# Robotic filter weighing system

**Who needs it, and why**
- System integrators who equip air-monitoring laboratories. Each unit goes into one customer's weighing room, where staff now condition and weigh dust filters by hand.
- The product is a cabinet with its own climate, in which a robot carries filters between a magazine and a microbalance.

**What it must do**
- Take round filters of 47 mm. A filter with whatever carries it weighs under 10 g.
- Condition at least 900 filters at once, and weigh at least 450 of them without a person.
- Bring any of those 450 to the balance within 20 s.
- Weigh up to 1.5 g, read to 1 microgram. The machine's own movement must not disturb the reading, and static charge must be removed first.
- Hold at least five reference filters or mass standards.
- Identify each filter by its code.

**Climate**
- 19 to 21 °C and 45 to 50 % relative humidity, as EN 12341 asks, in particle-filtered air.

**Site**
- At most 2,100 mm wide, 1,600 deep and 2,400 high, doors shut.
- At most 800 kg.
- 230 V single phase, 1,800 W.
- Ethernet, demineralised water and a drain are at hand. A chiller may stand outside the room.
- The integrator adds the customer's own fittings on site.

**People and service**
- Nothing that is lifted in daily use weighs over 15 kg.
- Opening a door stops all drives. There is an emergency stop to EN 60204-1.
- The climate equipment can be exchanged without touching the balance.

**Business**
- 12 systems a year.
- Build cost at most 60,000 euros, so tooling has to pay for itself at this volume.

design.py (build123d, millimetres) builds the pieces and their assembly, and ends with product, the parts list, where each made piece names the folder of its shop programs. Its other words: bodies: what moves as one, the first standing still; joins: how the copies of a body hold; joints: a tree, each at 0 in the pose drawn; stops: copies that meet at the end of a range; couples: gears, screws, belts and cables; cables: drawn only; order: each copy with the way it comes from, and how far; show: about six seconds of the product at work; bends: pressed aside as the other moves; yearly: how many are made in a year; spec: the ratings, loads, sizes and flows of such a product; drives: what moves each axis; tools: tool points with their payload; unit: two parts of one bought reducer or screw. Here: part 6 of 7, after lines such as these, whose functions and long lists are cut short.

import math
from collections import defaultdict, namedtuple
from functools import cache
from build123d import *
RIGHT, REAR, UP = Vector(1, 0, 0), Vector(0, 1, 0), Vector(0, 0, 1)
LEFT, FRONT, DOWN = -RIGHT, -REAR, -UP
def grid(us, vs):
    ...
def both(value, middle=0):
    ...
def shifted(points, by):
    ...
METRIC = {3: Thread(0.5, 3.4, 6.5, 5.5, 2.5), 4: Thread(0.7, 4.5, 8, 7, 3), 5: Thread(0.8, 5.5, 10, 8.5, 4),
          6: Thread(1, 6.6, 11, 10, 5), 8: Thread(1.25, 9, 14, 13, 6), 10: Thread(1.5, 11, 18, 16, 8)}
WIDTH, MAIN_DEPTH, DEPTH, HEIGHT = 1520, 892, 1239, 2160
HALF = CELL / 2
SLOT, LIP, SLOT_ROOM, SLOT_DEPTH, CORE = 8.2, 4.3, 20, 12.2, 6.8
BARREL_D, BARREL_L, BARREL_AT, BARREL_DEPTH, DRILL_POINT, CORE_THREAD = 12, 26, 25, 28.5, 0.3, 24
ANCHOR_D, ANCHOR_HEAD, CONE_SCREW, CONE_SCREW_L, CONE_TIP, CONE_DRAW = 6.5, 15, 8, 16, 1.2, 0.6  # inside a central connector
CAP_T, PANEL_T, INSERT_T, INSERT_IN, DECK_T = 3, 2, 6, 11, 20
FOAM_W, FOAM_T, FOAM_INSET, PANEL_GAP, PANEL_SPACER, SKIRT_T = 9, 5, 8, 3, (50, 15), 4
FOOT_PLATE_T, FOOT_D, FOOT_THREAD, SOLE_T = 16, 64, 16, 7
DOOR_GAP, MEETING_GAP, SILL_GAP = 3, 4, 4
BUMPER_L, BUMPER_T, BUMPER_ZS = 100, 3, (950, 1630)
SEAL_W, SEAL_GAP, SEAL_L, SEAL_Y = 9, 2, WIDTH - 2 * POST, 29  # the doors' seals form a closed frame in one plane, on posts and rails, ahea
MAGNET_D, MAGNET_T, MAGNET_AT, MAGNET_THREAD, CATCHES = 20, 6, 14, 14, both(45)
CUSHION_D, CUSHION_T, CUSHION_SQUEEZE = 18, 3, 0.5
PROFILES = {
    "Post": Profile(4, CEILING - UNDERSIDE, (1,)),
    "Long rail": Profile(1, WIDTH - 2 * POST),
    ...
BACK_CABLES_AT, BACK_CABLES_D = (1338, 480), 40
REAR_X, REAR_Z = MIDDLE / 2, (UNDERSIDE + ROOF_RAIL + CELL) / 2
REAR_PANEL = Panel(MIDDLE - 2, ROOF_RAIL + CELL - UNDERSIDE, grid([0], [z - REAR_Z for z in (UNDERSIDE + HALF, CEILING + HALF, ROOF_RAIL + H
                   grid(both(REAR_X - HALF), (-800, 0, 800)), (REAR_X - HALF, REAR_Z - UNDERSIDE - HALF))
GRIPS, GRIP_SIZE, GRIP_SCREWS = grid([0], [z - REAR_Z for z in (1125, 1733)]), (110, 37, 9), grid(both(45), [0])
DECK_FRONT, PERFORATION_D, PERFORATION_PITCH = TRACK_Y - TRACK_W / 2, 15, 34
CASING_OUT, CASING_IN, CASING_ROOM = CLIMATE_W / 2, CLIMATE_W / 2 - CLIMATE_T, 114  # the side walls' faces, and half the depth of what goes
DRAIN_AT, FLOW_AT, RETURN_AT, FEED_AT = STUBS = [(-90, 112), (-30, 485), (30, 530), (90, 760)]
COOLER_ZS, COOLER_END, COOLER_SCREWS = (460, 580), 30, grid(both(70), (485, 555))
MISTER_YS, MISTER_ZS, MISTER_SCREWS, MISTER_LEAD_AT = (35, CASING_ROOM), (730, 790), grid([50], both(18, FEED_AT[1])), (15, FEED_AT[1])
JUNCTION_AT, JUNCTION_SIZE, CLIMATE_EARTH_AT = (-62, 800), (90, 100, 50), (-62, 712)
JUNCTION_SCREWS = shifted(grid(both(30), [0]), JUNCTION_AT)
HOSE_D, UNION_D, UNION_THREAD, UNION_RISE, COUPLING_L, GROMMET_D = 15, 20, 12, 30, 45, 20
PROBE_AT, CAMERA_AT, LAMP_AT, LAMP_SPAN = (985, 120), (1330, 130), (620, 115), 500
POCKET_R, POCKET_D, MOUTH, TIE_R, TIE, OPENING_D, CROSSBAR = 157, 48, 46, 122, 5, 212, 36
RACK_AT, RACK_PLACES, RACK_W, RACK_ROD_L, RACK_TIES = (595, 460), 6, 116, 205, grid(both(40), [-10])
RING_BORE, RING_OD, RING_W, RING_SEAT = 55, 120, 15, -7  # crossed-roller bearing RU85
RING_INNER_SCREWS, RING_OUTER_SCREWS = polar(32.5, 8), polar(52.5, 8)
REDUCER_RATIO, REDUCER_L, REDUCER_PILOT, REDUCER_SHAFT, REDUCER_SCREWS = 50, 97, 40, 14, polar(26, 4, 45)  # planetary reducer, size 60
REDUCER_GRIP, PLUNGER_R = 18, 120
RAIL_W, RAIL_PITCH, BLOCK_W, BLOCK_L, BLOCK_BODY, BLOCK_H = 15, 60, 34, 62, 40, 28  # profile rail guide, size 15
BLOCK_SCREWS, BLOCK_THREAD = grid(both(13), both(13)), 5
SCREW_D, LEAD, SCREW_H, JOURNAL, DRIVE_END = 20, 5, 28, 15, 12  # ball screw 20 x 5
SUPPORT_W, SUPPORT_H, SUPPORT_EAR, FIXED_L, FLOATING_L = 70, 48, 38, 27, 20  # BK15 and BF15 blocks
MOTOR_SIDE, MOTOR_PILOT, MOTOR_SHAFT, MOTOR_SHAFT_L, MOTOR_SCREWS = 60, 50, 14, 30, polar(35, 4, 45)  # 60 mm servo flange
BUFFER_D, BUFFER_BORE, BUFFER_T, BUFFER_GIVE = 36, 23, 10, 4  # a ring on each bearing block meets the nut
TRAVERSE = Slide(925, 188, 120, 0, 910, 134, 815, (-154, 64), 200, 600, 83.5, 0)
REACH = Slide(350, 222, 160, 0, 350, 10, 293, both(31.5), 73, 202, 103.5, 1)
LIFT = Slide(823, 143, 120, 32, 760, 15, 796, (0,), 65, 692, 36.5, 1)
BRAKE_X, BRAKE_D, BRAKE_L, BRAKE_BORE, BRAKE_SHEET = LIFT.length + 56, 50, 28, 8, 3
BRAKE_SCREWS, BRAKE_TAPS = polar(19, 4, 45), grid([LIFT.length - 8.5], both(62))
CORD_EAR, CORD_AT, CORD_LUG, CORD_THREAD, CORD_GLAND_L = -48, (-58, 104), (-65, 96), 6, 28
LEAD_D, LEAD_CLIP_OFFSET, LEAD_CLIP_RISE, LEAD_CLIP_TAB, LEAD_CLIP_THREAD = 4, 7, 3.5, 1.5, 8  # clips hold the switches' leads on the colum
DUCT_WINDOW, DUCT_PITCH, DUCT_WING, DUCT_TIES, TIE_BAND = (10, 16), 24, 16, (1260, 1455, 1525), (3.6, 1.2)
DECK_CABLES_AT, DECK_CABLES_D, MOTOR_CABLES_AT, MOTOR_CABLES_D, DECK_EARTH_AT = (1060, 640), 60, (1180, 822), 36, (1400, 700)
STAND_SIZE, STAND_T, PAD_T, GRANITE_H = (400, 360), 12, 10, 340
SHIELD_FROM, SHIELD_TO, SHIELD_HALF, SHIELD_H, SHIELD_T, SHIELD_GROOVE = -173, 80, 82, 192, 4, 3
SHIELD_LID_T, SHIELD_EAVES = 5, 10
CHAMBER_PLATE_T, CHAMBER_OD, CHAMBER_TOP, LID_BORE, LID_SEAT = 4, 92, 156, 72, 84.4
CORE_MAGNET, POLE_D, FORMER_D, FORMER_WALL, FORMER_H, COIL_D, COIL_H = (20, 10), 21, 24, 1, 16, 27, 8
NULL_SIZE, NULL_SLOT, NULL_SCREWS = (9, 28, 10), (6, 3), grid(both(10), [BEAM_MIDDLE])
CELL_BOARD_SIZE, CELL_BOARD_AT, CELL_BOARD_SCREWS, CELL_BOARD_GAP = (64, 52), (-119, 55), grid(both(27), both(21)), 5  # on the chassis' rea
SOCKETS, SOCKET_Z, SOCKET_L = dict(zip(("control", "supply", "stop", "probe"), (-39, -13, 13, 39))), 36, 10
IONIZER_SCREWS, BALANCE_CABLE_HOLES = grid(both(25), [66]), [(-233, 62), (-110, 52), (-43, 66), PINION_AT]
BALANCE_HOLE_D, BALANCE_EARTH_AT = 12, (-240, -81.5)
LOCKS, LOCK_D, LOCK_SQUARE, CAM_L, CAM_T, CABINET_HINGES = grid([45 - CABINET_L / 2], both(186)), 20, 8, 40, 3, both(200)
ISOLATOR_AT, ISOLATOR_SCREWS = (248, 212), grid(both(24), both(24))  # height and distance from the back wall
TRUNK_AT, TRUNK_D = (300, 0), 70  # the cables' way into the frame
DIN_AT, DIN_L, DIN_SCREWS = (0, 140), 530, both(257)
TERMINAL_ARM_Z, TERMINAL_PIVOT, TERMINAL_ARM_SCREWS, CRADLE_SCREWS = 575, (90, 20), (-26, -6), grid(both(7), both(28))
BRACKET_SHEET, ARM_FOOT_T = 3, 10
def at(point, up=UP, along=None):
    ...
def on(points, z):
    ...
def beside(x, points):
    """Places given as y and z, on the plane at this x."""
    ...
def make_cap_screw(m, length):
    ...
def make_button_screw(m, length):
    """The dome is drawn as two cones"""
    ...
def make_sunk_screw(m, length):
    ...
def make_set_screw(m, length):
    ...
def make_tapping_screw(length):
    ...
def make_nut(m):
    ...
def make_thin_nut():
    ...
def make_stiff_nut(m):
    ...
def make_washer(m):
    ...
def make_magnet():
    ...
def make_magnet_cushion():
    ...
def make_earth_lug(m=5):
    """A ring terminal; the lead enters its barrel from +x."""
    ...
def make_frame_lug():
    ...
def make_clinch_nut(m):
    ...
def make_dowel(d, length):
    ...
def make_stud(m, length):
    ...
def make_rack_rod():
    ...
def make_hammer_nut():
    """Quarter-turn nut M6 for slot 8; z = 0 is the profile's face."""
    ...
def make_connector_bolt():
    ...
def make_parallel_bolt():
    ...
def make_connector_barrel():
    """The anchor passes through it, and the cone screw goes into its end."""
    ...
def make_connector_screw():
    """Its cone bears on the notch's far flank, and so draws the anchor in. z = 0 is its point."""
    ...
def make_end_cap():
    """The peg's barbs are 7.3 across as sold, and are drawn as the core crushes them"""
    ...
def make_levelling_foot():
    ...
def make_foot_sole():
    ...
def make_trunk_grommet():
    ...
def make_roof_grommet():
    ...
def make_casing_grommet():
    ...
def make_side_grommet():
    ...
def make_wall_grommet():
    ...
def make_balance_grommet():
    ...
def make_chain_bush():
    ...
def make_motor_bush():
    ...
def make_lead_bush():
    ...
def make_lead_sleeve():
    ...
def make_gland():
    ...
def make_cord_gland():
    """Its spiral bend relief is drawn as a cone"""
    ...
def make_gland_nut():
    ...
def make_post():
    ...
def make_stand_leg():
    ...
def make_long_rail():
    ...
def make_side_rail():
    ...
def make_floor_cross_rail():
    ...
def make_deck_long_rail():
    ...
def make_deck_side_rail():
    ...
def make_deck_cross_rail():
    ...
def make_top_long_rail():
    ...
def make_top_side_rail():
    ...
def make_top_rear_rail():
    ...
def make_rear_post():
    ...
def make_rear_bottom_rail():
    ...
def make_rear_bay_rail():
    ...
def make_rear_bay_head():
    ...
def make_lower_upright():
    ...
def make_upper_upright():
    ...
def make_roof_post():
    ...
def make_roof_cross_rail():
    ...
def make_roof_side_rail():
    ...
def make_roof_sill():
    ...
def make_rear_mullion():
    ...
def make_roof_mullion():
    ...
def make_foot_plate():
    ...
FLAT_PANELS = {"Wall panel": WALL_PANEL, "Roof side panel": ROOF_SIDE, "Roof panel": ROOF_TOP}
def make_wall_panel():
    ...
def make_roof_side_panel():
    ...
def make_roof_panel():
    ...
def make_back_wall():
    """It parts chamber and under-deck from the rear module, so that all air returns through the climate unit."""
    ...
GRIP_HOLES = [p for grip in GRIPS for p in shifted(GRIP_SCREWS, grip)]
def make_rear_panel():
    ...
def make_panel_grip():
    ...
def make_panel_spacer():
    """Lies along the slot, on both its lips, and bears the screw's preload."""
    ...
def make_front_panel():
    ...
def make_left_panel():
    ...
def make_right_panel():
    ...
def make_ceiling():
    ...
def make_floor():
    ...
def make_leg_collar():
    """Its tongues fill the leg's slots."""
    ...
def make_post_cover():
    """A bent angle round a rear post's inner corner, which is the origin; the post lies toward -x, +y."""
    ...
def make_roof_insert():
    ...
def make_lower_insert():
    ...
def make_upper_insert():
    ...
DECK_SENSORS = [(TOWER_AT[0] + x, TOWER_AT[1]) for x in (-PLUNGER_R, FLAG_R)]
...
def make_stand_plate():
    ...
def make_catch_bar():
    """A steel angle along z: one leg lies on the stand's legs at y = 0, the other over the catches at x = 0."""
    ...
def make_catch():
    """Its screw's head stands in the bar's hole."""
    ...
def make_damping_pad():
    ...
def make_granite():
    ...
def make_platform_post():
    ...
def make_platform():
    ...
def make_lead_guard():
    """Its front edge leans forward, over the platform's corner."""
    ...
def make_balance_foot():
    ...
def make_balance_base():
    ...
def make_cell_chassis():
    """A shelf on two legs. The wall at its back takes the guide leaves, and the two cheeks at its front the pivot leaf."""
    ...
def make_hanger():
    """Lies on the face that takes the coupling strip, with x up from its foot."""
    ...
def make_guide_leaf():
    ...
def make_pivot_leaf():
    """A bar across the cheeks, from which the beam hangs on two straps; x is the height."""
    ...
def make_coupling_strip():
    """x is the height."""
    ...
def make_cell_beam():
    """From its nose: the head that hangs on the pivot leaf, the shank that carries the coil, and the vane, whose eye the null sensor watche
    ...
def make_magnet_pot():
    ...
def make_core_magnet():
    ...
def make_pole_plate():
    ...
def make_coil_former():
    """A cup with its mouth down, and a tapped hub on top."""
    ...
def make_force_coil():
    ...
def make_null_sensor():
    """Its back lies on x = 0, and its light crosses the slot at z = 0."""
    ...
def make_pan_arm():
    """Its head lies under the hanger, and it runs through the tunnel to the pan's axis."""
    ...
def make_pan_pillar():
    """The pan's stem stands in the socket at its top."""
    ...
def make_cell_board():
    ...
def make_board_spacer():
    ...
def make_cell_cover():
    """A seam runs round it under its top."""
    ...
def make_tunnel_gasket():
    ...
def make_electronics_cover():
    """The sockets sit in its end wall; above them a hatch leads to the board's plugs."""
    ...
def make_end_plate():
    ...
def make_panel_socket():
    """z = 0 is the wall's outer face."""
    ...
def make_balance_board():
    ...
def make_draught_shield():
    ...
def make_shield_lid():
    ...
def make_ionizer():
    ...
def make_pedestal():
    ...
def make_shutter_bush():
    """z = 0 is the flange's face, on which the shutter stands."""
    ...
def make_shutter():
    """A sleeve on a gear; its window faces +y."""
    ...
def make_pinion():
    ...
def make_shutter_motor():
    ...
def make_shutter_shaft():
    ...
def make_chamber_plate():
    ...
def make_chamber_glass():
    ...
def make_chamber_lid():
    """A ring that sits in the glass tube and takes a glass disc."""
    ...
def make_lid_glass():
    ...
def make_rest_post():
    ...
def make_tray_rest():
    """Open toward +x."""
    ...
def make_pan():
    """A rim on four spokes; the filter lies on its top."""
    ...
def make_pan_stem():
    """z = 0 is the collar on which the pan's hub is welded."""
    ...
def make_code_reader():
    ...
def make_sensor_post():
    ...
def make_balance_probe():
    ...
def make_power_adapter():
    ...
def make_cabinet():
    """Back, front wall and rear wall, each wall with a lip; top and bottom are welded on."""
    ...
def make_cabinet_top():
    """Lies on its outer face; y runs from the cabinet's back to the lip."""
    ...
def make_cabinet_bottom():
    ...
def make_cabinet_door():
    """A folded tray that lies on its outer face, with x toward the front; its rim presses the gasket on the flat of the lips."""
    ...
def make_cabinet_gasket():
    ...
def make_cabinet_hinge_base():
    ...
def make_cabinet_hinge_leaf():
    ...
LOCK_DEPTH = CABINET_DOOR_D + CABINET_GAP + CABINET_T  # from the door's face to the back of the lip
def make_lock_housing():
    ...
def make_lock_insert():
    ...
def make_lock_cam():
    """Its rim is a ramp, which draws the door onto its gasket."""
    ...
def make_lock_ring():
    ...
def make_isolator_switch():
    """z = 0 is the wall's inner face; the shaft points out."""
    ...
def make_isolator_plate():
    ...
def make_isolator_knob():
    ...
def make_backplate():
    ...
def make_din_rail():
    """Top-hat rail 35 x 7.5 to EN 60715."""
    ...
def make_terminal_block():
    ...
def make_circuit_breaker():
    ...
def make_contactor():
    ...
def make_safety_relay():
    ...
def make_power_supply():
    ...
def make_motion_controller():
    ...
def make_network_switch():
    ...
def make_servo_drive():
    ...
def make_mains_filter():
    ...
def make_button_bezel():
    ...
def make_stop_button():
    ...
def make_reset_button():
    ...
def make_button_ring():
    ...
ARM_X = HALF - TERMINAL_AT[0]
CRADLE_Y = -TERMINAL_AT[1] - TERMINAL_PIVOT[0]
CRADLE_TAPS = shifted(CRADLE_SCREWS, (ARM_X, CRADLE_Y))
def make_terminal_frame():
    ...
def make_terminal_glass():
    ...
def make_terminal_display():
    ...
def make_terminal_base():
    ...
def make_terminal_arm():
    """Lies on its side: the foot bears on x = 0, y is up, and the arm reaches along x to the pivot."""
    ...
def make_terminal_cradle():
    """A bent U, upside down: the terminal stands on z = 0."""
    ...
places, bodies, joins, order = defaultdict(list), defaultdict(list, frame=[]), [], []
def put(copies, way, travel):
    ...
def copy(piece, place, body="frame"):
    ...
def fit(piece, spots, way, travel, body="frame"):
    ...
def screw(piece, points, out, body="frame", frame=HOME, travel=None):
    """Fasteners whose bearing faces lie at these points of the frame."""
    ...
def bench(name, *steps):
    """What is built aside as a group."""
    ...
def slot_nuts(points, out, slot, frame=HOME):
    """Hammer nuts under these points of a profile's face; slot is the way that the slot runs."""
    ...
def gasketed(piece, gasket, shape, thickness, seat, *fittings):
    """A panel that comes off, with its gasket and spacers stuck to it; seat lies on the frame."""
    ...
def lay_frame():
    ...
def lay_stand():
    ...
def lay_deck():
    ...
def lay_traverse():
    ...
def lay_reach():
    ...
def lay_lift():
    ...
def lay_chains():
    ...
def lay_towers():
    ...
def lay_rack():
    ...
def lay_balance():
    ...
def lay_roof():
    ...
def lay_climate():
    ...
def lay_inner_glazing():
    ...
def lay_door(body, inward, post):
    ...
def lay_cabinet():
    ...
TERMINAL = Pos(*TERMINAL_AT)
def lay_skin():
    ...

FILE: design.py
def lay_rear_panels():
    for x in (REAR_X, WIDTH - REAR_X):
        seat = at((x, DEPTH, REAR_Z), REAR, LEFT)
        gasketed("Rear panel", "Rear gasket", REAR_PANEL, PANEL_T, seat, fit("Panel grip", [seat * Pos(*p, PANEL_GAP + PANEL_T) for p in GRIPS], REAR, 20),
                 screw("Button screw M4x8", on(GRIP_HOLES, PANEL_GAP), DOWN, frame=seat))


def lay_terminal():
    arm, holes = at((HALF, 0, TERMINAL_ARM_Z), LEFT, FRONT), lambda x: [(x, y, 0) for y in TERMINAL_ARM_SCREWS]
    order.extend([*slot_nuts(holes(0), RIGHT, REAR, arm), fit("Terminal arm", arm, FRONT, 20), screw("Cap screw M6x20", holes(ARM_FOOT_T), RIGHT, frame=arm)])
    unit = put([copy(f"Terminal {part}", TERMINAL) for part in ("base", "frame", "glass", "display")], UP, 10)
    cradle = bench("Terminal", unit, fit("Terminal cradle", TERMINAL * at((ARM_X, CRADLE_Y, 0), DOWN, RIGHT), DOWN, 20), screw("Cap screw M4x10", on(CRADLE_TAPS, -BRACKET_SHEET), DOWN, frame=TERMINAL))
    order.append(put(cradle, UP, 40))
    order.extend(screw("Button screw M5x12", [out * (HALF + BRACKET_SHEET) + TERMINAL_PIVOT], out, frame=arm) for out in (UP, DOWN))


lay_frame()
lay_stand()
lay_deck()
lay_traverse()
lay_reach()
lay_lift()
lay_chains()
lay_towers()
lay_rack()
lay_balance()
lay_roof()
lay_climate()
lay_inner_glazing()
lay_door("left door", RIGHT, "Post-1")
lay_door("right door", LEFT, "Post-3")
lay_skin()
lay_rear_panels()
lay_cabinet()
lay_terminal()


def copies(name, piece):
    return [place * piece for place in places[name]]


if __name__ == "__main__":
    assembly = Compound(children=[
        *copies("Post", make_post()),  # Post
        *copies("Foot plate", make_foot_plate()),  # Foot plate
        *copies("Cap screw M8x25", make_cap_screw(8, 25)),  # Cap screw M8x25
        *copies("Levelling foot", make_levelling_foot()),  # Levelling foot
        *copies("Foot sole", make_foot_sole()),  # Foot sole
        *copies("Nut M16", make_nut(16)),  # Nut M16
        *copies("Long rail", make_long_rail()),  # Long rail
        *copies("Floor cross rail", make_floor_cross_rail()),  # Floor cross rail
        *copies("Connector barrel", make_connector_barrel()),  # Connector barrel
        *copies("Connector bolt", make_connector_bolt()),  # Connector bolt
        *copies("Connector screw", make_connector_screw()),  # Connector screw
        *copies("Side rail", make_side_rail()),  # Side rail
        *copies("Rear bay rail", make_rear_bay_rail()),  # Rear bay rail
        *copies("Lower upright", make_lower_upright()),  # Lower upright
        *copies("Parallel bolt", make_parallel_bolt()),  # Parallel bolt
        *copies("Lower insert", make_lower_insert()),  # Lower insert
        *copies("Upper upright", make_upper_upright()),  # Upper upright
        *copies("Upper insert", make_upper_insert()),  # Upper insert
        *copies("Rear bay head", make_rear_bay_head()),  # Rear bay head
        *copies("Rear post", make_rear_post()),  # Rear post
        places["Rear bottom rail"][0] * make_rear_bottom_rail(),  # Rear bottom rail-1
        places["Rear mullion"][0] * make_rear_mullion(),  # Rear mullion-1
        *copies("Hammer nut", make_hammer_nut()),  # Hammer nut
        places["Floor"][0] * make_floor(),  # Floor-1
        *copies("Hose union", make_hose_union()),  # Hose union
        *copies("Catch", make_catch()),  # Catch
        *copies("Cap screw M6x20", make_cap_screw(6, 20)),  # Cap screw M6x20
        places["Climate casing"][0] * make_climate_casing(),  # Climate casing-1
        places["Climate base"][0] * make_climate_base(),  # Climate base-1
        places["Climate back"][0] * make_climate_back(),  # Climate back-1
        *copies("Climate lug", make_climate_lug()),  # Climate lug
        places["Drip tray"][0] * make_drip_tray(),  # Drip tray-1
        places["Tray drain"][0] * make_tray_drain(),  # Tray drain-1
        places["Float switch"][0] * make_float_switch(),  # Float switch-1
        places["Cooling coil"][0] * make_cooling_coil(),  # Cooling coil-1
        places["Air heater"][0] * make_air_heater(),  # Air heater-1
        places["Humidifier"][0] * make_humidifier(),  # Humidifier-1
        places["Junction box"][0] * make_junction_box(),  # Junction box-1
        places["Service cover"][0] * make_service_cover(),  # Service cover-1
        *copies("Quick coupling", make_quick_coupling()),  # Quick coupling
        *copies("Casing grommet", make_casing_grommet()),  # Casing grommet
        places["Inlet gasket"][0] * make_inlet_gasket(),  # Inlet gasket-1
        *copies("Cap screw M6x14", make_cap_screw(6, 14)),  # Cap screw M6x14
        *copies("Stand leg", make_stand_leg()),  # Stand leg
        *copies("Leg collar", make_leg_collar()),  # Leg collar
        places["Stand plate"][0] * make_stand_plate(),  # Stand plate-1
        *copies("Cap screw M8x30", make_cap_screw(8, 30)),  # Cap screw M8x30
        *copies("Catch bar", make_catch_bar()),  # Catch bar
        *copies("Spacer", make_spacer()),  # Spacer
        *copies("Cap screw M5x30", make_cap_screw(5, 30)),  # Cap screw M5x30
        *copies("Damping pad", make_damping_pad()),  # Damping pad
        places["Granite"][0] * make_granite(),  # Granite-1
        *copies("Platform post", make_platform_post()),  # Platform post
        *copies("Deck long rail", make_deck_long_rail()),  # Deck long rail
        *copies("Deck cross rail", make_deck_cross_rail()),  # Deck cross rail
        *copies("Deck side rail", make_deck_side_rail()),  # Deck side rail
        places["Frame lug"][0] * make_frame_lug(),  # Frame lug-1
        places["Cap screw M6x12"][0] * make_cap_screw(6, 12),  # Cap screw M6x12-1
        places["Reducer"][0] * make_reducer(),  # Reducer-1
        places["Reducer output"][0] * make_reducer_output(),  # Reducer output-1
        places["Reducer input"][0] * make_reducer_input(),  # Reducer input-1
        *copies("Servo motor", make_servo_motor()),  # Servo motor
        *copies("Servo rotor", make_servo_rotor()),  # Servo rotor
        *copies("Cap screw M5x16", make_cap_screw(5, 16)),  # Cap screw M5x16
        *copies("Set screw M4x6", make_set_screw(4, 6)),  # Set screw M4x6
        places["Bearing housing"][0] * make_bearing_housing(),  # Bearing housing-1
        *copies("Cap screw M5x20", make_cap_screw(5, 20)),  # Cap screw M5x20
        places["Table bearing outer"][0] * make_table_bearing_outer(),  # Table bearing outer-1
        places["Table bearing inner"][0] * make_table_bearing_inner(),  # Table bearing inner-1
        places["Table hub"][0] * make_table_hub(),  # Table hub-1
        places["Deck"][0] * make_deck(),  # Deck-1
        *copies("Dowel 5x16", make_dowel(5, 16)),  # Dowel 5x16
        *copies("Cap screw M6x25", make_cap_screw(6, 25)),  # Cap screw M6x25
        places["Earthing plunger"][0] * make_earthing_plunger(),  # Earthing plunger-1
        places["Table switch"][0] * make_table_switch(),  # Table switch-1
        *copies("Thin nut", make_thin_nut()),  # Thin nut
        *copies("Earth lug", make_earth_lug()),  # Earth lug
        places["Chain bush"][0] * make_chain_bush(),  # Chain bush-1
        places["Motor bush"][0] * make_motor_bush(),  # Motor bush-1
        *copies("Lead bush", make_lead_bush()),  # Lead bush
        places["Power adapter"][0] * make_power_adapter(),  # Power adapter-1
        *copies("Nut housing", make_nut_housing()),  # Nut housing
        *copies("Fixed block", make_fixed_block()),  # Fixed block
        *copies("Fixed bearings", make_fixed_bearings()),  # Fixed bearings
        *copies("Buffer", make_buffer()),  # Buffer
        *copies("Floating block", make_floating_block()),  # Floating block
        *copies("Floating bearing", make_floating_bearing()),  # Floating bearing
        places["Traverse screw"][0] * make_traverse_screw(),  # Traverse screw-1
        *copies("Ball nut", make_ball_nut()),  # Ball nut
        *copies("Lock nut", make_lock_nut()),  # Lock nut
        *copies("Circlip", make_circlip()),  # Circlip
        places["Coupling"][0] * make_coupling(),  # Coupling-1
        *copies("Set screw M4x8", make_set_screw(4, 8)),  # Set screw M4x8
        places["Bed"][0] * make_bed(),  # Bed-1
        *copies("Traverse rail", make_traverse_rail()),  # Traverse rail
        *copies("Cap screw M4x20", make_cap_screw(4, 20)),  # Cap screw M4x20
        *copies("Cap screw M6x45", make_cap_screw(6, 45)),  # Cap screw M6x45
        places["Motor bracket"][0] * make_motor_bracket(),  # Motor bracket-1
        *copies("Guide block", make_guide_block()),  # Guide block
        *copies("Home switch", make_home_switch()),  # Home switch
        *copies("Cap screw M3x16", make_cap_screw(3, 16)),  # Cap screw M3x16
        *copies("Limit switch", make_limit_switch()),  # Limit switch
        places["Carriage"][0] * make_carriage(),  # Carriage-1
        *copies("Cap screw M4x35", make_cap_screw(4, 35)),  # Cap screw M4x35
        places["Reach plate"][0] * make_reach_plate(),  # Reach plate-1
        places["Foot bar"][0] * make_foot_bar(),  # Foot bar-1
        places["Gusset"][0] * make_gusset(),  # Gusset-1
        *copies("Reach rail", make_reach_rail()),  # Reach rail
        places["Cap screw M6x30"][0] * make_cap_screw(6, 30),  # Cap screw M6x30-1
        *copies("Belt bracket", make_belt_bracket()),  # Belt bracket
        *copies("Washer M5", make_washer(5)),  # Washer M5
        *copies("Stiff nut M5", make_stiff_nut(5)),  # Stiff nut M5
        places["Reach screw"][0] * make_reach_screw(),  # Reach screw-1
        *copies("Screw pulley", make_screw_pulley()),  # Screw pulley
        *copies("Motor pulley", make_motor_pulley()),  # Motor pulley
        *copies("Belt", make_belt()),  # Belt
        places["Brake bracket"][0] * make_brake_bracket(),  # Brake bracket-1
        places["Screw brake"][0] * make_screw_brake(),  # Screw brake-1
        places["Screw brake hub"][0] * make_screw_brake_hub(),  # Screw brake hub-1
        places["Saddle"][0] * make_saddle(),  # Saddle-1
        places["Chain shelf"][0] * make_chain_shelf(),  # Chain shelf-1
        places["Chain mast"][0] * make_chain_mast(),  # Chain mast-1
        places["Nut block"][0] * make_nut_block(),  # Nut block-1
        places["Lift screw"][0] * make_lift_screw(),  # Lift screw-1
        places["Column"][0] * make_column(),  # Column-1
        *copies("Lift rail", make_lift_rail()),  # Lift rail
        *copies("Stop block", make_stop_block()),  # Stop block
        places["Brake motor"][0] * make_brake_motor(),  # Brake motor-1
        places["Brake rotor"][0] * make_brake_rotor(),  # Brake rotor-1
        *copies("Cap screw M4x10", make_cap_screw(4, 10)),  # Cap screw M4x10
        places["Chain arm"][0] * make_chain_arm(),  # Chain arm-1
        *copies("Sunk screw M4x12", make_sunk_screw(4, 12)),  # Sunk screw M4x12
        *copies("Carrier spacer", make_carrier_spacer()),  # Carrier spacer
        places["Cable carrier"][0] * make_cable_carrier(),  # Cable carrier-1
        *copies("Cap screw M4x40", make_cap_screw(4, 40)),  # Cap screw M4x40
        *copies("Cable tie", make_cable_tie()),  # Cable tie
        *copies("Lead clip", make_lead_clip()),  # Lead clip
        *copies("Cap screw M3x8", make_cap_screw(3, 8)),  # Cap screw M3x8
        *copies("Cord gland", make_cord_gland()),  # Cord gland
        *copies("Cap screw M4x50", make_cap_screw(4, 50)),  # Cap screw M4x50
        places["Drop bracket"][0] * make_drop_bracket(),  # Drop bracket-1
        places["Fork"][0] * make_fork(),  # Fork-1
        places["Filter sensor"][0] * make_filter_sensor(),  # Filter sensor-1
        *copies("Cap screw M3x10", make_cap_screw(3, 10)),  # Cap screw M3x10
        *copies("Cap screw M4x16", make_cap_screw(4, 16)),  # Cap screw M4x16
        places["Traverse chain"][0] * make_traverse_chain(),  # Traverse chain-1
        places["Traverse chain end"][0] * make_traverse_chain_end(),  # Traverse chain end-1
        *copies("Sunk screw M4x8", make_sunk_screw(4, 8)),  # Sunk screw M4x8
        places["Reach chain"][0] * make_reach_chain(),  # Reach chain-1
        places["Reach chain end"][0] * make_reach_chain_end(),  # Reach chain end-1
        places["Turntable"][0] * make_turntable(),  # Turntable-1
        places["Dowel 8x16"][0] * make_dowel(8, 16),  # Dowel 8x16-1
        *copies("Cap screw M5x40", make_cap_screw(5, 40)),  # Cap screw M5x40
        places["Fixed seat"][0] * make_fixed_seat(),  # Fixed seat-1
        *copies("Cap screw M5x50", make_cap_screw(5, 50)),  # Cap screw M5x50
        *copies("Disc", make_disc()),  # Disc
        *copies("Base ring", make_base_ring()),  # Base ring
        *copies("Dowel 6x16", make_dowel(6, 16)),  # Dowel 6x16
        *copies("Tower post", make_tower_post()),  # Tower post
        *copies("Top ring", make_top_ring()),  # Top ring
        *copies("Nut M5", make_nut(5)),  # Nut M5
        *copies("Tray", make_tray()),  # Tray
        *copies("Filter", make_filter()),  # Filter
        *copies("Rack rod", make_rack_rod()),  # Rack rod
        *copies("Shelf", make_shelf()),  # Shelf
        places["Rack hood"][0] * make_rack_hood(),  # Rack hood-1
        places["Code reader"][0] * make_code_reader(),  # Code reader-1
        places["Sensor post"][0] * make_sensor_post(),  # Sensor post-1
        places["Balance probe"][0] * make_balance_probe(),  # Balance probe-1
        places["Platform"][0] * make_platform(),  # Platform-1
        places["Lead guard"][0] * make_lead_guard(),  # Lead guard-1
        *copies("Button screw M4x10", make_button_screw(4, 10)),  # Button screw M4x10
        *copies("Cap screw M8x20", make_cap_screw(8, 20)),  # Cap screw M8x20
        places["Shutter motor"][0] * make_shutter_motor(),  # Shutter motor-1
        places["Shutter shaft"][0] * make_shutter_shaft(),  # Shutter shaft-1
        places["Pinion"][0] * make_pinion(),  # Pinion-1
        places["Set screw M3x4"][0] * make_set_screw(3, 4),  # Set screw M3x4-1
        places["Shutter"][0] * make_shutter(),  # Shutter-1
        *copies("Dowel 3x12", make_dowel(3, 12)),  # Dowel 3x12
        places["Pedestal"][0] * make_pedestal(),  # Pedestal-1
        places["Shutter bush"][0] * make_shutter_bush(),  # Shutter bush-1
        places["Set screw M4x12"][0] * make_set_screw(4, 12),  # Set screw M4x12-1
        places["Tunnel gasket"][0] * make_tunnel_gasket(),  # Tunnel gasket-1
        places["Electronics cover"][0] * make_electronics_cover(),  # Electronics cover-1
        *copies("Panel socket", make_panel_socket()),  # Panel socket
        places["Balance base"][0] * make_balance_base(),  # Balance base-1
        *copies("Balance grommet", make_balance_grommet()),  # Balance grommet
        *copies("Button screw M5x12", make_button_screw(5, 12)),  # Button screw M5x12
        places["Cell chassis"][0] * make_cell_chassis(),  # Cell chassis-1
        places["Magnet pot"][0] * make_magnet_pot(),  # Magnet pot-1
        places["Core magnet"][0] * make_core_magnet(),  # Core magnet-1
        places["Pole plate"][0] * make_pole_plate(),  # Pole plate-1
        places["Null sensor"][0] * make_null_sensor(),  # Null sensor-1
        places["Cell beam"][0] * make_cell_beam(),  # Cell beam-1
        places["Coil former"][0] * make_coil_former(),  # Coil former-1
        places["Force coil"][0] * make_force_coil(),  # Force coil-1
        places["Pivot leaf"][0] * make_pivot_leaf(),  # Pivot leaf-1
        places["Hanger"][0] * make_hanger(),  # Hanger-1
        places["Coupling strip"][0] * make_coupling_strip(),  # Coupling strip-1
        *copies("Guide leaf", make_guide_leaf()),  # Guide leaf
        places["Pan arm"][0] * make_pan_arm(),  # Pan arm-1
        places["Pan pillar"][0] * make_pan_pillar(),  # Pan pillar-1
        *copies("Board spacer", make_board_spacer()),  # Board spacer

        places["Cell board"][0] * make_cell_board(),  # Cell board-1
        *copies("Dowel 3x24", make_dowel(3, 24)),  # Dowel 3x24
        *copies("Cap screw M3x6", make_cap_screw(3, 6)),  # Cap screw M3x6
        *copies("Cap screw M3x12", make_cap_screw(3, 12)),  # Cap screw M3x12
        *copies("Cap screw M3x20", make_cap_screw(3, 20)),  # Cap screw M3x20
        places["Ionizer"][0] * make_ionizer(),  # Ionizer-1
        places["Chamber plate"][0] * make_chamber_plate(),  # Chamber plate-1
        *copies("Sunk screw M3x10", make_sunk_screw(3, 10)),  # Sunk screw M3x10
        *copies("Rest post", make_rest_post()),  # Rest post
        places["Tray rest"][0] * make_tray_rest(),  # Tray rest-1
        *copies("Cap screw M3x30", make_cap_screw(3, 30)),  # Cap screw M3x30
        places["Pan"][0] * make_pan(),  # Pan-1
        places["Pan stem"][0] * make_pan_stem(),  # Pan stem-1
        places["Chamber glass"][0] * make_chamber_glass(),  # Chamber glass-1
        places["Chamber lid"][0] * make_chamber_lid(),  # Chamber lid-1
        places["Lid glass"][0] * make_lid_glass(),  # Lid glass-1
        places["Balance board"][0] * make_balance_board(),  # Balance board-1
        places["Cell cover"][0] * make_cell_cover(),  # Cell cover-1
        *copies("Tapping screw 2.9x19", make_tapping_screw(19)),  # Tapping screw 2.9x19
        places["End plate"][0] * make_end_plate(),  # End plate-1
        *copies("Tapping screw 2.9x9.5", make_tapping_screw(9.5)),  # Tapping screw 2.9x9.5
        *copies("Balance foot", make_balance_foot()),  # Balance foot
        places["Draught shield"][0] * make_draught_shield(),  # Draught shield-1
        places["Shield lid"][0] * make_shield_lid(),  # Shield lid-1
        *copies("Post cover", make_post_cover()),  # Post cover
        *copies("Top long rail", make_top_long_rail()),  # Top long rail
        *copies("Top side rail", make_top_side_rail()),  # Top side rail
        *copies("End cap", make_end_cap()),  # End cap
        places["Top rear rail"][0] * make_top_rear_rail(),  # Top rear rail-1
        places["Back wall"][0] * make_back_wall(),  # Back wall-1
        places["Wall grommet"][0] * make_wall_grommet(),  # Wall grommet-1
        places["Ceiling"][0] * make_ceiling(),  # Ceiling-1
        *copies("Clinch nut M6", make_clinch_nut(6)),  # Clinch nut M6
        places["Climate probe"][0] * make_climate_probe(),  # Climate probe-1
        places["Camera"][0] * make_camera(),  # Camera-1
        *copies("Gland nut", make_gland_nut()),  # Gland nut
        places["Roof grommet"][0] * make_roof_grommet(),  # Roof grommet-1
        places["Lamp"][0] * make_lamp(),  # Lamp-1
        places["Hepa filter"][0] * make_hepa_filter(),  # Hepa filter-1
        *copies("Hood spacer", make_hood_spacer()),  # Hood spacer
        places["Fan module"][0] * make_fan_module(),  # Fan module-1
        *copies("Cap screw M6x80", make_cap_screw(6, 80)),  # Cap screw M6x80
        *copies("Roof post", make_roof_post()),  # Roof post
        places["Roof mullion"][0] * make_roof_mullion(),  # Roof mullion-1
        *copies("Roof sill", make_roof_sill()),  # Roof sill
        places["Roof insert"][0] * make_roof_insert(),  # Roof insert-1
        *copies("Roof cross rail", make_roof_cross_rail()),  # Roof cross rail
        *copies("Roof side rail", make_roof_side_rail()),  # Roof side rail
        places["Rear pane"][0] * make_rear_pane(),  # Rear pane-1
        *copies("Pane stile", make_pane_stile()),  # Pane stile
        places["Front pane"][0] * make_front_pane(),  # Front pane-1
        places["Pull stile"][0] * make_pull_stile(),  # Pull stile-1
        places["Pane handle"][0] * make_pane_handle(),  # Pane handle-1
        *copies("Track", make_track()),  # Track
        *copies("Magnet", make_magnet()),  # Magnet
        *copies("Magnet cushion", make_magnet_cushion()),  # Magnet cushion
        *copies("Sunk screw M4x20", make_sunk_screw(4, 20)),  # Sunk screw M4x20
        *copies("Glide channel", make_glide_channel()),  # Glide channel
        *copies("Sunk screw M6x45", make_sunk_screw(6, 45)),  # Sunk screw M6x45
        *copies("Pane bumper", make_pane_bumper()),  # Pane bumper
        *copies("Door seal", make_door_seal()),  # Door seal
        *copies("Door pane", make_door_pane()),  # Door pane
        *copies("Cross gasket", make_cross_gasket()),  # Cross gasket
        *copies("Upright gasket", make_upright_gasket()),  # Upright gasket
        *copies("Hinge stile", make_hinge_stile()),  # Hinge stile
        *copies("Handle stile", make_handle_stile()),  # Handle stile
        *copies("Door rail", make_door_rail()),  # Door rail
        *copies("Cap screw M8x40", make_cap_screw(8, 40)),  # Cap screw M8x40
        *copies("Strike", make_strike()),  # Strike
        places["Meeting seal"][0] * make_meeting_seal(),  # Meeting seal-1
        *copies("Door handle", make_door_handle()),  # Door handle
        *copies("Switch hinge base", make_switch_hinge_base()),  # Switch hinge base
        *copies("Switch hinge leaf", make_switch_hinge_leaf()),  # Switch hinge leaf
        *copies("Sunk screw M6x20", make_sunk_screw(6, 20)),  # Sunk screw M6x20
        *copies("Door hinge base", make_door_hinge_base()),  # Door hinge base
        *copies("Door hinge leaf", make_door_hinge_leaf()),  # Door hinge leaf
        *copies("Lead sleeve", make_lead_sleeve()),  # Lead sleeve
        *copies("Jamb seal", make_jamb_seal()),  # Jamb seal
        places["Front panel"][0] * make_front_panel(),  # Front panel-1
        places["Front gasket"][0] * make_front_gasket(),  # Front gasket-1
        *copies("Panel spacer", make_panel_spacer()),  # Panel spacer
        *copies("Panel screw M6x16", make_button_screw(6, 16)),  # Panel screw M6x16
        places["Button bezel"][0] * make_button_bezel(),  # Button bezel-1
        places["Stop button"][0] * make_stop_button(),  # Stop button-1
        places["Reset button"][0] * make_reset_button(),  # Reset button-1
        *copies("Button ring", make_button_ring()),  # Button ring
        places["Left panel"][0] * make_left_panel(),  # Left panel-1
        places["Left gasket"][0] * make_left_gasket(),  # Left gasket-1
        places["Side grommet"][0] * make_side_grommet(),  # Side grommet-1
        places["Right panel"][0] * make_right_panel(),  # Right panel-1
        *copies("Wall panel", make_wall_panel()),  # Wall panel
        *copies("Roof side panel", make_roof_side_panel()),  # Roof side panel
        places["Roof panel"][0] * make_roof_panel(),  # Roof panel-1
        places["Roof gasket"][0] * make_roof_gasket(),  # Roof gasket-1
        *copies("Rear panel", make_rear_panel()),  # Rear panel
        *copies("Rear gasket", make_rear_gasket()),  # Rear gasket
        *copies("Panel grip", make_panel_grip()),  # Panel grip
        *copies("Button screw M4x8", make_button_screw(4, 8)),  # Button screw M4x8
        places["Cabinet"][0] * make_cabinet(),  # Cabinet-1
        places["Cabinet top"][0] * make_cabinet_top(),  # Cabinet top-1
        places["Cabinet bottom"][0] * make_cabinet_bottom(),  # Cabinet bottom-1
        *copies("Clinch nut M4", make_clinch_nut(4)),  # Clinch nut M4
        *copies("Stud M5x30", make_stud(5, 30)),  # Stud M5x30
        *copies("Stud M5x16", make_stud(5, 16)),  # Stud M5x16
        *copies("Gland", make_gland()),  # Gland
        *copies("Panel screw M6x14", make_button_screw(6, 14)),  # Panel screw M6x14
        places["Trunk grommet"][0] * make_trunk_grommet(),  # Trunk grommet-1
        places["Backplate"][0] * make_backplate(),  # Backplate-1
        places["Din rail"][0] * make_din_rail(),  # Din rail-1
        *copies("Button screw M4x6", make_button_screw(4, 6)),  # Button screw M4x6
        places["Terminal block"][0] * make_terminal_block(),  # Terminal block-1
        places["Circuit breaker"][0] * make_circuit_breaker(),  # Circuit breaker-1
        *copies("Contactor", make_contactor()),  # Contactor
        places["Safety relay"][0] * make_safety_relay(),  # Safety relay-1
        places["Power supply"][0] * make_power_supply(),  # Power supply-1
        places["Motion controller"][0] * make_motion_controller(),  # Motion controller-1
        places["Network switch"][0] * make_network_switch(),  # Network switch-1
        *copies("Servo drive", make_servo_drive()),  # Servo drive
        places["Mains filter"][0] * make_mains_filter(),  # Mains filter-1
        places["Isolator switch"][0] * make_isolator_switch(),  # Isolator switch-1
        places["Isolator plate"][0] * make_isolator_plate(),  # Isolator plate-1
        *copies("Sunk screw M4x16", make_sunk_screw(4, 16)),  # Sunk screw M4x16
        places["Isolator knob"][0] * make_isolator_knob(),  # Isolator knob-1
        places["Cabinet gasket"][0] * make_cabinet_gasket(),  # Cabinet gasket-1
        places["Cabinet door"][0] * make_cabinet_door(),  # Cabinet door-1
        *copies("Lock housing", make_lock_housing()),  # Lock housing
        *copies("Lock insert", make_lock_insert()),  # Lock insert
        *copies("Lock ring", make_lock_ring()),  # Lock ring
        *copies("Lock cam", make_lock_cam()),  # Lock cam
        *copies("Washer M6", make_washer(6)),  # Washer M6
        *copies("Cap screw M6x10", make_cap_screw(6, 10)),  # Cap screw M6x10
        *copies("Cabinet hinge base", make_cabinet_hinge_base()),  # Cabinet hinge base
        *copies("Cabinet hinge leaf", make_cabinet_hinge_leaf()),  # Cabinet hinge leaf
        *copies("Sunk screw M4x10", make_sunk_screw(4, 10)),  # Sunk screw M4x10
        places["Terminal arm"][0] * make_terminal_arm(),  # Terminal arm-1
        places["Terminal base"][0] * make_terminal_base(),  # Terminal base-1
        places["Terminal frame"][0] * make_terminal_frame(),  # Terminal frame-1
        places["Terminal glass"][0] * make_terminal_glass(),  # Terminal glass-1
        places["Terminal display"][0] * make_terminal_display(),  # Terminal display-1
        places["Terminal cradle"][0] * make_terminal_cradle(),  # Terminal cradle-1
    ])

ALUMINIUM, PROFILE_ALLOY, SHEET_ALLOY = "aluminium 6061-T6", "aluminium 6063-T6", "aluminium 5052-H32"
WHITE, BLACK, STEEL = "#f4f4f7 paint", "black plastic", "stainless steel"


def made(material, finish, *names):
    return {name: {"folder": name.lower().replace(" ", "_"), "material": material, "finish": finish} for name in names}


def bought(name, finish, grams=None, threads=(), material=None, **words):
    given = {"finish": finish, "grams": grams, "threads": list(threads), "material": material}
    return {"bought": name, **{key: value for key, value in given.items() if value}, **words}


def threads(points, way, length, d, pitch=None, male=False):
    return [{"male": male, "d": d, "pitch": pitch or METRIC[d].pitch, "from": list(p), "to": list(Vector(p) + way * length)} for p in points]


def side_threads(points):
    """In both ends of what lies between the climate unit's side walls."""
    return [one for out in (LEFT, RIGHT) for one in threads(beside(out.X * CASING_IN, points), -out, 12, 5)]


HARDENED = "hardened stainless steel"  # what is clinched into stainless sheet must be harder than the sheet


def standard(name):
    """The standard part behind a fastener's name."""
    kind, _, size = name.rpartition(" ")
    norm = {"Cap screw": "ISO4762", "Button screw": "ISO7380", "Panel screw": "ISO7380", "Sunk screw": "ISO10642", "Set screw": "ISO4026", "Tapping screw": "TAPPING",
            "Nut": "ISO4032", "Stiff nut": "ISO7040", "Washer": "ISO7089", "Clinch nut": "CLINCH", "Dowel": "ISO2338", "Stud": "STUD"}[kind]
    return {"bought": f"{norm} {size}", "finish": {"Panel screw": WHITE, "Clinch nut": HARDENED, "Stud": HARDENED}.get(kind, STEEL)}


ORIGIN = [(0, 0, 0)]
BALL_SCREW = "rolled ball screw 20 x 5 with flanged nut and elbow grease nipple, ends machined"
SERVO, BRAKE_SERVO = "AC servo motor 60 mm, 230 V 200 W, 0.64 Nm, 3000 rpm, with encoder", "AC servo motor 60 mm, 230 V 200 W, 0.64 Nm, 3000 rpm, with encoder and 24 V brake"
REDUCER, TERMINAL_UNIT = "planetary reducer, size 60, 50:1, 25 Nm, backlash 8 arcmin", "weighing terminal, 10 inch touchscreen, 12 V 15 W"
FLOATING_UNIT = "floating bearing unit BF15 with bearing 6002"
SCREW_BRAKE = f"permanent-magnet hysteresis brake {BRAKE_D} x {BRAKE_L}, bore {BRAKE_BORE}, 0.05 Nm"
GEARMOTOR = "DC gear motor 16 mm, 12 V 1 W, 70 rpm, 0.06 Nm, with encoder"

pieces = {
    **made(PROFILE_ALLOY, "aluminium", *PROFILES, "Door rail", "Hinge stile", "Handle stile", "Track", "Pane stile", "Pull stile"),
    **made(SHEET_ALLOY, WHITE, *FLAT_PANELS, "Back wall", "Rear panel", "Front panel", "Left panel", "Right panel", "Ceiling", "Floor", "Post cover"),
    **made("ABS", "#f4f4f7 plastic", "Roof insert", "Lower insert", "Upper insert"),
    **made("PVC", "grey plastic", "Glide channel"),
    **made("foam", "dark grey rubber", "Leg collar"),
    **made("rubber EPDM", "black rubber", "Upright gasket", "Cross gasket"),
    **made(SHEET_ALLOY, "aluminium", "Disc", "Shelf", "Rack hood", "Tray rest", "Button bezel", "Chain shelf", "Chain mast", "Brake bracket", "End plate", "Panel spacer"),
    **made(ALUMINIUM, "aluminium", "Foot plate", "Deck", "Spacer", "Tower post", "Base ring", "Top ring", "Turntable", "Fixed seat", "Bearing housing", "Bed", "Carriage", "Nut housing", "Motor bracket", "Belt bracket",
           "Reach plate", "Foot bar", "Gusset", "Saddle", "Column", "Stop block", "Nut block", "Drop bracket", "Fork", "Chain arm", "Platform post", "Platform", "Sensor post",
           "Chamber plate", "Chamber lid", "Shutter", "Rest post", "Catch", "Terminal arm", "Carrier spacer", "Hood spacer", "Cell chassis", "Hanger", "Cell beam", "Coil former", "Pan arm", "Pan pillar"),
    **made(SHEET_ALLOY, "#4a4548 paint", "Lead guard"),
    **made(ALUMINIUM, WHITE, "Balance base", "Pedestal"),
    **made("PA12", WHITE, "Cell cover", "Electronics cover"),
    **made("acetal (POM)", BLACK, "Tray"),  # moulded, as the towers take 1020; of the carbon-filled antistatic grade
    **made("acetal (POM)", "white plastic", "Shutter bush"),
    **made("brass C360", "brass", "Pinion"),
    **made("stainless steel 303", STEEL, "Table hub"),
    **made("stainless steel 304", STEEL, "Pan", "Pan stem", "Climate casing", "Climate base", "Climate back", "Climate lug", "Service cover", "Drip tray"),
    **made("stainless spring steel 301", STEEL, "Guide leaf", "Pivot leaf", "Coupling strip"),
    **made("free-cutting steel 11SMnPb30", "nickel", "Magnet pot", "Pole plate"),
    **made("steel DC01", "#9b9aa2 paint", "Cable carrier"),
    **made("steel DC01", "zinc steel", "Strike"),
    **made("mild steel S235", "dark grey paint", "Stand plate", "Catch bar"),
    **made("steel DC01", "#ececf1 paint", "Cabinet", "Cabinet top", "Cabinet bottom", "Cabinet door", "Terminal cradle"),
    **made("galvanised steel DX51D", "zinc steel", "Backplate"),
    **made("FR4", "green plastic", "Balance board", "Cell board"),
    **{name: standard(name) for name in places if name[-1].isdigit()},
    "Dowel 8x16": {"bought": "ISO2338 8x16", "finish": "steel"},  # plain steel, which the inductive switch sees at its full range
    "Rack rod": {"bought": f"ROD M5x{RACK_ROD_L}", "finish": STEEL},
    "Gland": {"bought": "GLAND M16"},
    "Thin nut": {"bought": "ISO4035 M8x1", "finish": STEEL},
    "Magnet": bought(f"countersunk neodymium pot magnet {MAGNET_D} x {MAGNET_T} for M4, 60 N on steel of 2", "chrome", 13),
    "Magnet cushion": bought(f"rubber washer {CUSHION_D} x {METRIC[4].clear} x {CUSHION_T}, EPDM 50 Shore A", "black rubber", material="rubber EPDM"),
    "Circlip": bought("circlip DIN 471, 15 x 1", "blackened steel", 0.7, material="spring steel", flexible=True),
    "Earth lug": bought("ring terminal M5 for 2.5 mm2", "zinc steel", 1.5, material="copper"),
    "Frame lug": bought("ring terminal M6 for 2.5 mm2", "zinc steel", 2, material="copper"),
    **{name: bought(f"self-adhesive V lip seal, EPDM 50 Shore A, {SEAL_W} wide, for a gap of {gap}", "black rubber", material="rubber EPDM")
       for name, gap in (("Door seal", SILL_GAP), ("Jamb seal", DOOR_GAP), ("Meeting seal", MEETING_GAP))},
    "Pane bumper": bought(f"self-adhesive bumper strip {BUMPER_L} x 10 x {BUMPER_T}", "black rubber", material="rubber EPDM"),
    "Tunnel gasket": bought("self-adhesive foam gasket, 8 x 3", "dark grey rubber", 0.3, material="foam"),
    "Inlet gasket": bought("self-adhesive foam gasket, 12 x 3", "dark grey rubber", 8, material="foam"),
    **{f"{side} gasket": bought(f"self-adhesive foam gasket, closed-cell EPDM, extra soft (10 kPa at 25 per cent), {FOAM_W} x {FOAM_T}, for the {side.lower()} panel", "dark grey rubber", material="foam")
       for side in ("Front", "Left", "Roof", "Rear")},
    "Panel grip": bought("panel grip 110 x 37", BLACK, 25, threads(on(GRIP_SCREWS, 0), UP, 7, 4)),
    "Gland nut": bought("gland lock nut M16 x 1.5", "grey plastic", 2, threads(ORIGIN, UP, 5, 16, 1.5)),
    "Hammer nut": bought("serrated hammer nut M6 for slot 8, conductive", "zinc steel", 4, threads([(0, 0, 3 - LIP)], DOWN, 7.5, 6)),
    "Connector bolt": bought("anchor of a central profile connector for slot 8, with a serrated, conductive head", "zinc steel", 14),
    "Parallel bolt": bought("anchor of a parallel profile connector for slot 8, with a serrated, conductive head", "zinc steel", 13),
    "Connector barrel": bought("cross barrel of a central profile connector for slot 8", "zinc steel", 11, threads([(0, HALF - 0.5, BARREL_AT)], FRONT, HALF - 0.5, CONE_SCREW)),
    "Connector screw": bought("cone-point set screw M8 x 16 of a central profile connector", "zinc steel", 4, threads([(0, 0, CONE_SCREW / 2)], UP, CONE_SCREW_L - CONE_SCREW / 2, CONE_SCREW, None, True)),
    "End cap": bought("profile end cap 40 x 40 with a barbed peg", BLACK, 5, material="PA6"),
    "Levelling foot": bought("levelling foot M16, pad 64", "chrome", 480, threads([(0, 0, 38)], UP, 92, FOOT_THREAD, 2, True)),
    "Foot sole": bought("rubber sole 62 x 7 for a levelling foot", "black rubber", 25, material="rubber"),
    "Door pane": bought("toughened glass 5 mm, cut to size", "clear", material="glass"),
    "Rear pane": bought("toughened glass 5 mm, cut to size, edges polished, narrow sliding pane", "clear", material="glass"),
    "Front pane": bought("toughened glass 5 mm, cut to size, edges polished, wide sliding pane", "clear", material="glass"),
    "Door hinge base": bought("detent hinge 70 x 50", BLACK, 45),
    "Door hinge leaf": bought("detent hinge 70 x 50", BLACK, 35),
    "Switch hinge base": bought("hinge 70 x 50 with a two-channel safety switch, 24 V", BLACK, 55),
    "Switch hinge leaf": bought("hinge 70 x 50 with a two-channel safety switch, 24 V", BLACK, 35),
    "Door handle": bought("bridge handle 112", BLACK, 45, material="PA6-GF30"),
    "Pane handle": bought("bridge handle 150", BLACK, 40, material="PA6-GF30"),
    "Hepa filter": bought("HEPA filter H14, 610 x 610 x 69, with gaskets", "white plastic", 4500),
    "Fan module": bought("fan module for a 610 filter, EC fan 230 V 120 W", "zinc steel", 13000),
    "Cooling coil": bought("cased chilled-water coil, copper tubes and aluminium fins, 480 x 225, 1.5 kW at 6 C", "aluminium", 7500,
                           threads(beside(CASING_IN, [FLOW_AT, RETURN_AT]), LEFT, UNION_THREAD + 2, UNION_D, 1.5) + side_threads(COOLER_SCREWS)),
    "Air heater": bought("finned duct heater 230 V 750 W, stainless, with thermostat and thermal fuse", STEEL, 1900),
    "Humidifier": bought("ultrasonic duct humidifier 230 V 150 W, 1.5 l/h, with float valve", STEEL, 4200, threads(beside(CASING_IN, [FEED_AT]), LEFT, UNION_THREAD + 2, UNION_D, 1.5) + side_threads(MISTER_SCREWS)),
    "Junction box": bought("junction box with terminals and two solid-state relays, 230 V 10 A, control 24 V", "light grey plastic", 480,
                           threads(on(shifted(JUNCTION_SCREWS, [-c for c in JUNCTION_AT]), 0), UP, 9, 4)),
    "Float switch": bought("side-mounted float switch M16 x 1.5 with sealing ring, 24 V", "white plastic", 25, threads(ORIGIN, DOWN, 14, 16, 1.5, True)),
    "Tray drain": bought("tank outlet M20 x 1.5 with sealing ring and hose tail", STEEL, 40, threads(ORIGIN, DOWN, UNION_THREAD, UNION_D, 1.5, True)),
    "Quick coupling": bought("self-sealing quick coupling M20 x 1.5 with sealing ring and hose tail", STEEL, 110, threads(ORIGIN, DOWN, UNION_THREAD, UNION_D, 1.5, True)),
    "Hose union": bought("bulkhead union M20 x 1.5 with sealing ring and two hose tails", STEEL, 70, threads(ORIGIN, DOWN, UNION_THREAD, UNION_D, 1.5, True)),
    "Climate probe": bought("temperature, humidity and pressure probe, 24 V 0.5 W", "dark grey plastic", 70, threads(ORIGIN, UP, 12, 16, 1.5, True)),
    "Camera": bought("dome network camera, 24 V 3 W", BLACK, 120, threads(ORIGIN, UP, 12, 16, 1.5, True)),
    "Lamp": bought("LED bar lamp 24 V 10 W", "white plastic", 260, threads(on(grid(both(LAMP_SPAN / 2), [0]), 0), DOWN, 10, 4)),
    **{name: bought(f"rubber grommet {d}", "black rubber", material="rubber") for name, d in (("Roof grommet", 20), ("Casing grommet", GROMMET_D), ("Trunk grommet", TRUNK_D))},
    **{name: bought(f"sealing grommet {d} for {what}", "black rubber", material="rubber")
       for name, d, what in (("Wall grommet", BACK_CABLES_D, "six cables"), ("Balance grommet", BALANCE_HOLE_D, "a cable of 4"))},
    **{name: bought(f"rubber cable bush {d} x {DECK_T}", "black rubber", material="rubber") for name, d in (("Lead bush", PERFORATION_D), ("Motor bush", MOTOR_CABLES_D), ("Chain bush", DECK_CABLES_D))},
    "Side grommet": bought("strain-relief grommet 36 x 14 for two cables", "black rubber", material="rubber"),
    "Lead sleeve": bought("silicone cable bush 8 x 5 x 80", "grey rubber", material="silicone"),
    "Filter": bought("glass fibre filter 47 mm", "white paper", 0.1, prop=True),
    "Table bearing outer": bought("crossed-roller bearing RU85", "steel", 600),
    "Table bearing inner": bought("crossed-roller bearing RU85", "steel", 400, threads(on(RING_INNER_SCREWS, 0), UP, RING_W, 5)),
    "Reducer": bought(REDUCER, "dark grey paint", 750, threads(on(REDUCER_SCREWS, 0), DOWN, 11, 5) + threads(on(MOTOR_SCREWS, -REDUCER_L), UP, 8, 5)),
    "Reducer output": bought(REDUCER, "steel", 250),
    "Reducer input": bought(REDUCER, "steel", 150, threads([(13, 0, REDUCER_GRIP - REDUCER_L)], LEFT, 6, 4)),
    "Table switch": bought("flush inductive switch M8 x 1, range 2, 24 V", STEEL, 18, threads(ORIGIN, DOWN, 45, 8, 1, True)),
    "Earthing plunger": bought("sprung earthing contact M8 x 1", "brass", 15, threads(ORIGIN, DOWN, 40, 8, 1, True)),
    **{f"{axis} rail": bought(f"profile rail HGR15, {slide.rail_length} long", "steel", round(1.45 * slide.rail_length)) for axis, slide in (("Traverse", TRAVERSE), ("Reach", REACH), ("Lift", LIFT))},
    "Guide block": bought("ball guide carriage HGH15CA", "steel", 180, threads(on(BLOCK_SCREWS, BLOCK_H), DOWN, BLOCK_THREAD, 4)),
    **{f"{axis} screw": bought(BALL_SCREW, "chrome", round(2.2 * (slide.fixed - slide.floating + 45)), threads([(0, 0, FIXED_L)], UP, 13, JOURNAL, 1, True)) for axis, slide in (("Traverse", TRAVERSE), ("Reach", REACH), ("Lift", LIFT))},
    "Ball nut": bought(BALL_SCREW, "steel", 340),
    "Fixed block": bought("fixed bearing unit BK15, two angular-contact bearings 7002", "blackened steel", 480),
    "Fixed bearings": bought("fixed bearing unit BK15, two angular-contact bearings 7002", "steel", 70),
    "Lock nut": bought("self-locking bearing nut M15 x 1", "blackened steel", 22, threads(ORIGIN, UP, 10, JOURNAL, 1)),
    "Floating block": bought(FLOATING_UNIT, "blackened steel", 350),
    "Floating bearing": bought(FLOATING_UNIT, "steel", 12),
    "Servo motor": bought(SERVO, "#1c1c20 paint", 750),
    "Servo rotor": bought(SERVO, "steel", 280),
    "Brake motor": bought(BRAKE_SERVO, "#1c1c20 paint", 1200),
    "Brake rotor": bought(BRAKE_SERVO, "steel", 300),
    "Motor pulley": bought("timing pulley HTD 5M, 24 teeth, bore 14", "aluminium", 55, threads([(14, 0, 3.5)], LEFT, 7, 4)),
    "Screw pulley": bought("timing pulley HTD 5M, 24 teeth, bore 12", "aluminium", 58, threads([(14, 0, 3.5)], LEFT, 8, 4)),
    "Belt": bought("timing belt HTD 300-5M-15", "dark grey rubber", 18, material="rubber"),
    "Screw brake": bought(SCREW_BRAKE, "blackened steel", 200, threads(on(BRAKE_SCREWS, 0), UP, 8, 4)),
    "Screw brake hub": bought(SCREW_BRAKE, "steel", 60, threads([(BRAKE_BORE / 2 + 5, 0, BRAKE_L + 4)], LEFT, 5, 4)),
    "Coupling": bought("bellows coupling 12 / 14", "aluminium", 60, threads([(14, 0, 6), (14, 0, 36)], LEFT, 7, 4)),
    "Buffer": bought(f"ball-screw stopper {BUFFER_D} x {BUFFER_BORE} x {BUFFER_T}, urethane 90 Shore A on a steel washer", BLACK, 14),
    "Home switch": bought("inductive home and limit switch, 24 V", BLACK, 12),
    "Limit switch": bought("inductive limit switch, normally closed, 24 V", BLACK, 12),
    "Filter sensor": bought("infrared reflex sensor, 24 V, range 250", BLACK, 15),
    "Cable tie": bought(f"cable tie {TIE_BAND[0]} x 140", "light grey plastic", 0.6, material="PA6", flexible=True),
    "Lead clip": bought(f"cable clip for a lead of {LEAD_D}", BLACK, 0.5, material="PA6"),
    "Cord gland": bought("cable gland M8 x 1.25 with spiral bend relief, for a lead of 3 to 5", BLACK, 3, threads(ORIGIN, DOWN, CORD_THREAD, 8, None, True)),
    "Traverse chain": bought("drag chain 52 x 22, R100, with end brackets", BLACK, material="PA6"),
    "Traverse chain end": bought("drag chain 52 x 22, R100, with end brackets", BLACK, material="PA6"),
    "Reach chain": bought("drag chain 52 x 22, R75, with end brackets", BLACK, material="PA6"),
    "Reach chain end": bought("drag chain 52 x 22, R75, with end brackets", BLACK, material="PA6"),
    "Granite": bought("granite block 400 x 360 x 340 with four bonded inserts M10", "dark grey stone", 132000, threads(on(GRANITE_INSERTS, GRANITE_H), DOWN, 24, 10)),
    "Damping pad": bought("damping pad 60 x 60 x 10", "black rubber", 40, material="rubber"),
    "Balance foot": bought("levelling foot with thumb wheel, M8", STEEL, 60, threads([(0, 0, FOOT_H)], UP, 9, 8, None, True)),
    "Core magnet": {"bought": "MAGNET {}x{}".format(*CORE_MAGNET)},
    "Force coil": bought(f"self-bonded air coil {COIL_D} x {FORMER_D} x {COIL_H}, 2000 turns of enamelled copper 0.06, 1000 ohm, 5 V 2 mA", "copper", 4.5),
    "Null sensor": bought("slotted photo sensor with an infrared diode and a differential photodiode, 5 V", BLACK, 4, threads([(0, y, 0) for y, _ in NULL_SCREWS], RIGHT, NULL_SIZE[0], 3)),
    "Board spacer": bought(f"spacer sleeve 6 x 3.2 x {CELL_BOARD_GAP}", "white plastic", material="PA6"),
    "Draught shield": bought(f"four panes of {SHIELD_T} mm glass, cut to size and bonded, {SHIELD_TO - SHIELD_FROM} x {2 * SHIELD_HALF} x {SHIELD_H + SHIELD_GROOVE}", "clear", material="glass"),
    "Shield lid": bought(f"float glass {SHIELD_LID_T} mm, cut to size, edges polished", "green glass", material="glass"),
    "Chamber glass": bought(f"precision-bore glass tube {CHAMBER_OD} x 5 with a cut-out", "clear", material="glass"),
    "Lid glass": bought("glass disc 84 x 3", "clear", material="glass"),
    "Ionizer": bought("two-bar ionizer, 12 V 3 W", BLACK, 220, threads(on(IONIZER_SCREWS, 0), UP, 12, 4)),
    "Shutter motor": bought(GEARMOTOR, "steel", 28),
    "Shutter shaft": bought(GEARMOTOR, "steel", 1),
    "Code reader": bought("QR code reader, 24 V 3 W, range 50 to 250", "#2f6fb5 plastic", 110),
    "Balance probe": bought("temperature and humidity probe 8 mm, 5 V", STEEL, 20),
    "Panel socket": bought("coded panel socket M8, 4 poles, 30 V 3 A, with leads", "chrome", 8, threads(ORIGIN, DOWN, SOCKET_L, 8, 1, True)),
    "Power adapter": bought("power adapter 230 V to 12 V 40 W", BLACK, 260),
    "Cabinet gasket": bought("self-adhesive foam door gasket, 9 x 3", "dark grey rubber", 25, material="foam"),
    "Cabinet hinge base": bought("cabinet hinge 36 x 50", "grey paint", 25),
    "Cabinet hinge leaf": bought("cabinet hinge 36 x 50", "grey paint", 20),
    "Lock housing": bought("quarter-turn lock, double bit", "#d8d8de plastic", 25, threads(ORIGIN, DOWN, LOCK_DEPTH - 2, LOCK_D, 1.5, True)),
    "Lock insert": bought("quarter-turn lock, double bit", "chrome", 20, threads([(0, 0, 0.2 - LOCK_DEPTH - CAM_T)], UP, 10, 6)),
    "Lock cam": bought(f"cam for a quarter-turn lock, {CAM_L} long", "zinc steel", 18),
    "Lock ring": bought("thin nut M20 x 1.5", "zinc steel", 10, threads(ORIGIN, UP, 5, LOCK_D, 1.5)),
    "Isolator switch": bought("two-pole isolator switch 230 V 25 A", "grey plastic", 130, threads(on(ISOLATOR_SCREWS, 0), DOWN, 10, 4)),
    "Isolator plate": bought("front plate for an isolator, 72 square", "#f5c400 plastic", 25),
    "Isolator knob": bought("padlockable knob for an isolator", "#c0281e plastic", 35),
    "Din rail": bought(f"DIN rail 35 x 7.5, {DIN_L} long", "zinc steel", 180),
    "Terminal block": bought("row of terminals 230 V 24 A with earth terminals, with DIN rail clip", "grey plastic", 110),
    "Circuit breaker": bought("residual-current breaker 30 mA with circuit breakers 230 V C10 and C6, with DIN rail clip", "light grey plastic", 450),
    "Contactor": bought("contactor 230 V 12 A with mirror contact, coil 24 V, with DIN rail clip", "dark grey plastic", 330),
    "Safety relay": bought("two-channel safety relay with feedback loop, direct and delayed outputs, 24 V 4 W, with DIN rail clip", "#f5c400 plastic", 320),
    "Power supply": bought("power supply 230 V to 24 V 120 W, with DIN rail clip", "aluminium", 620),
    "Motion controller": bought("four-axis motion controller with 24 V inputs and outputs, 24 V 12 W, with DIN rail clip", "dark grey plastic", 480),
    "Network switch": bought("five-port network switch with power over Ethernet, 24 V 6 W, with DIN rail clip", "#2f6fb5 plastic", 220),
    "Servo drive": bought("servo drive 230 V 200 W, 1.6 A, 4.8 A peak, with safe torque off, 24 V logic supply, dynamic brake and brake output", "#30343a plastic", 1000),
    "Mains filter": bought("mains filter 230 V 10 A", "zinc steel", 650),
    "Stop button": bought("emergency stop button 22 mm, two contacts, 24 V", "#e0401c plastic", 60, threads(ORIGIN, DOWN, 18, 22, 1, True)),
    "Reset button": bought("push button 22 mm, 24 V", "#1c2450 plastic", 40, threads(ORIGIN, DOWN, 18, 22, 1, True)),
    "Button ring": bought("ring nut M22 x 1", BLACK, 3, threads(ORIGIN, UP, 6, 22, 1)),
    "Terminal base": bought(TERMINAL_UNIT, "#1c1c20 plastic", 900, threads(on(CRADLE_TAPS, 0), UP, 9, 4)),
    "Terminal frame": bought(TERMINAL_UNIT, "#f0f0f0 plastic", 350),
    "Terminal glass": bought(TERMINAL_UNIT, "#101012 plastic", 60),
    "Terminal display": bought(TERMINAL_UNIT, "#fafcff plastic", 190),
}
pieces["Deck"]["threads"] = threads(on(shifted(RACK_TIES, RACK_AT), DECK_T), DOWN, DECK_T, TIE) + threads(on(DECK_SENSORS, DECK_T), DOWN, DECK_T, 8, 1)
pieces["Platform post"]["threads"] = threads([(0, 0, -3)], DOWN, 15, 10, None, True)
pieces["Sensor post"]["threads"] = threads([(0, 0, -2.5)], DOWN, 9.5, 6, None, True)


def hinge(name, on_body, place, way, span=None, moves=None, **words):
    return {"name": name, "type": "hinge", "on": on_body, "moves": moves or name, "at": list(place.position), "axis": list(way), **({"range": span} if span else {}), **words}
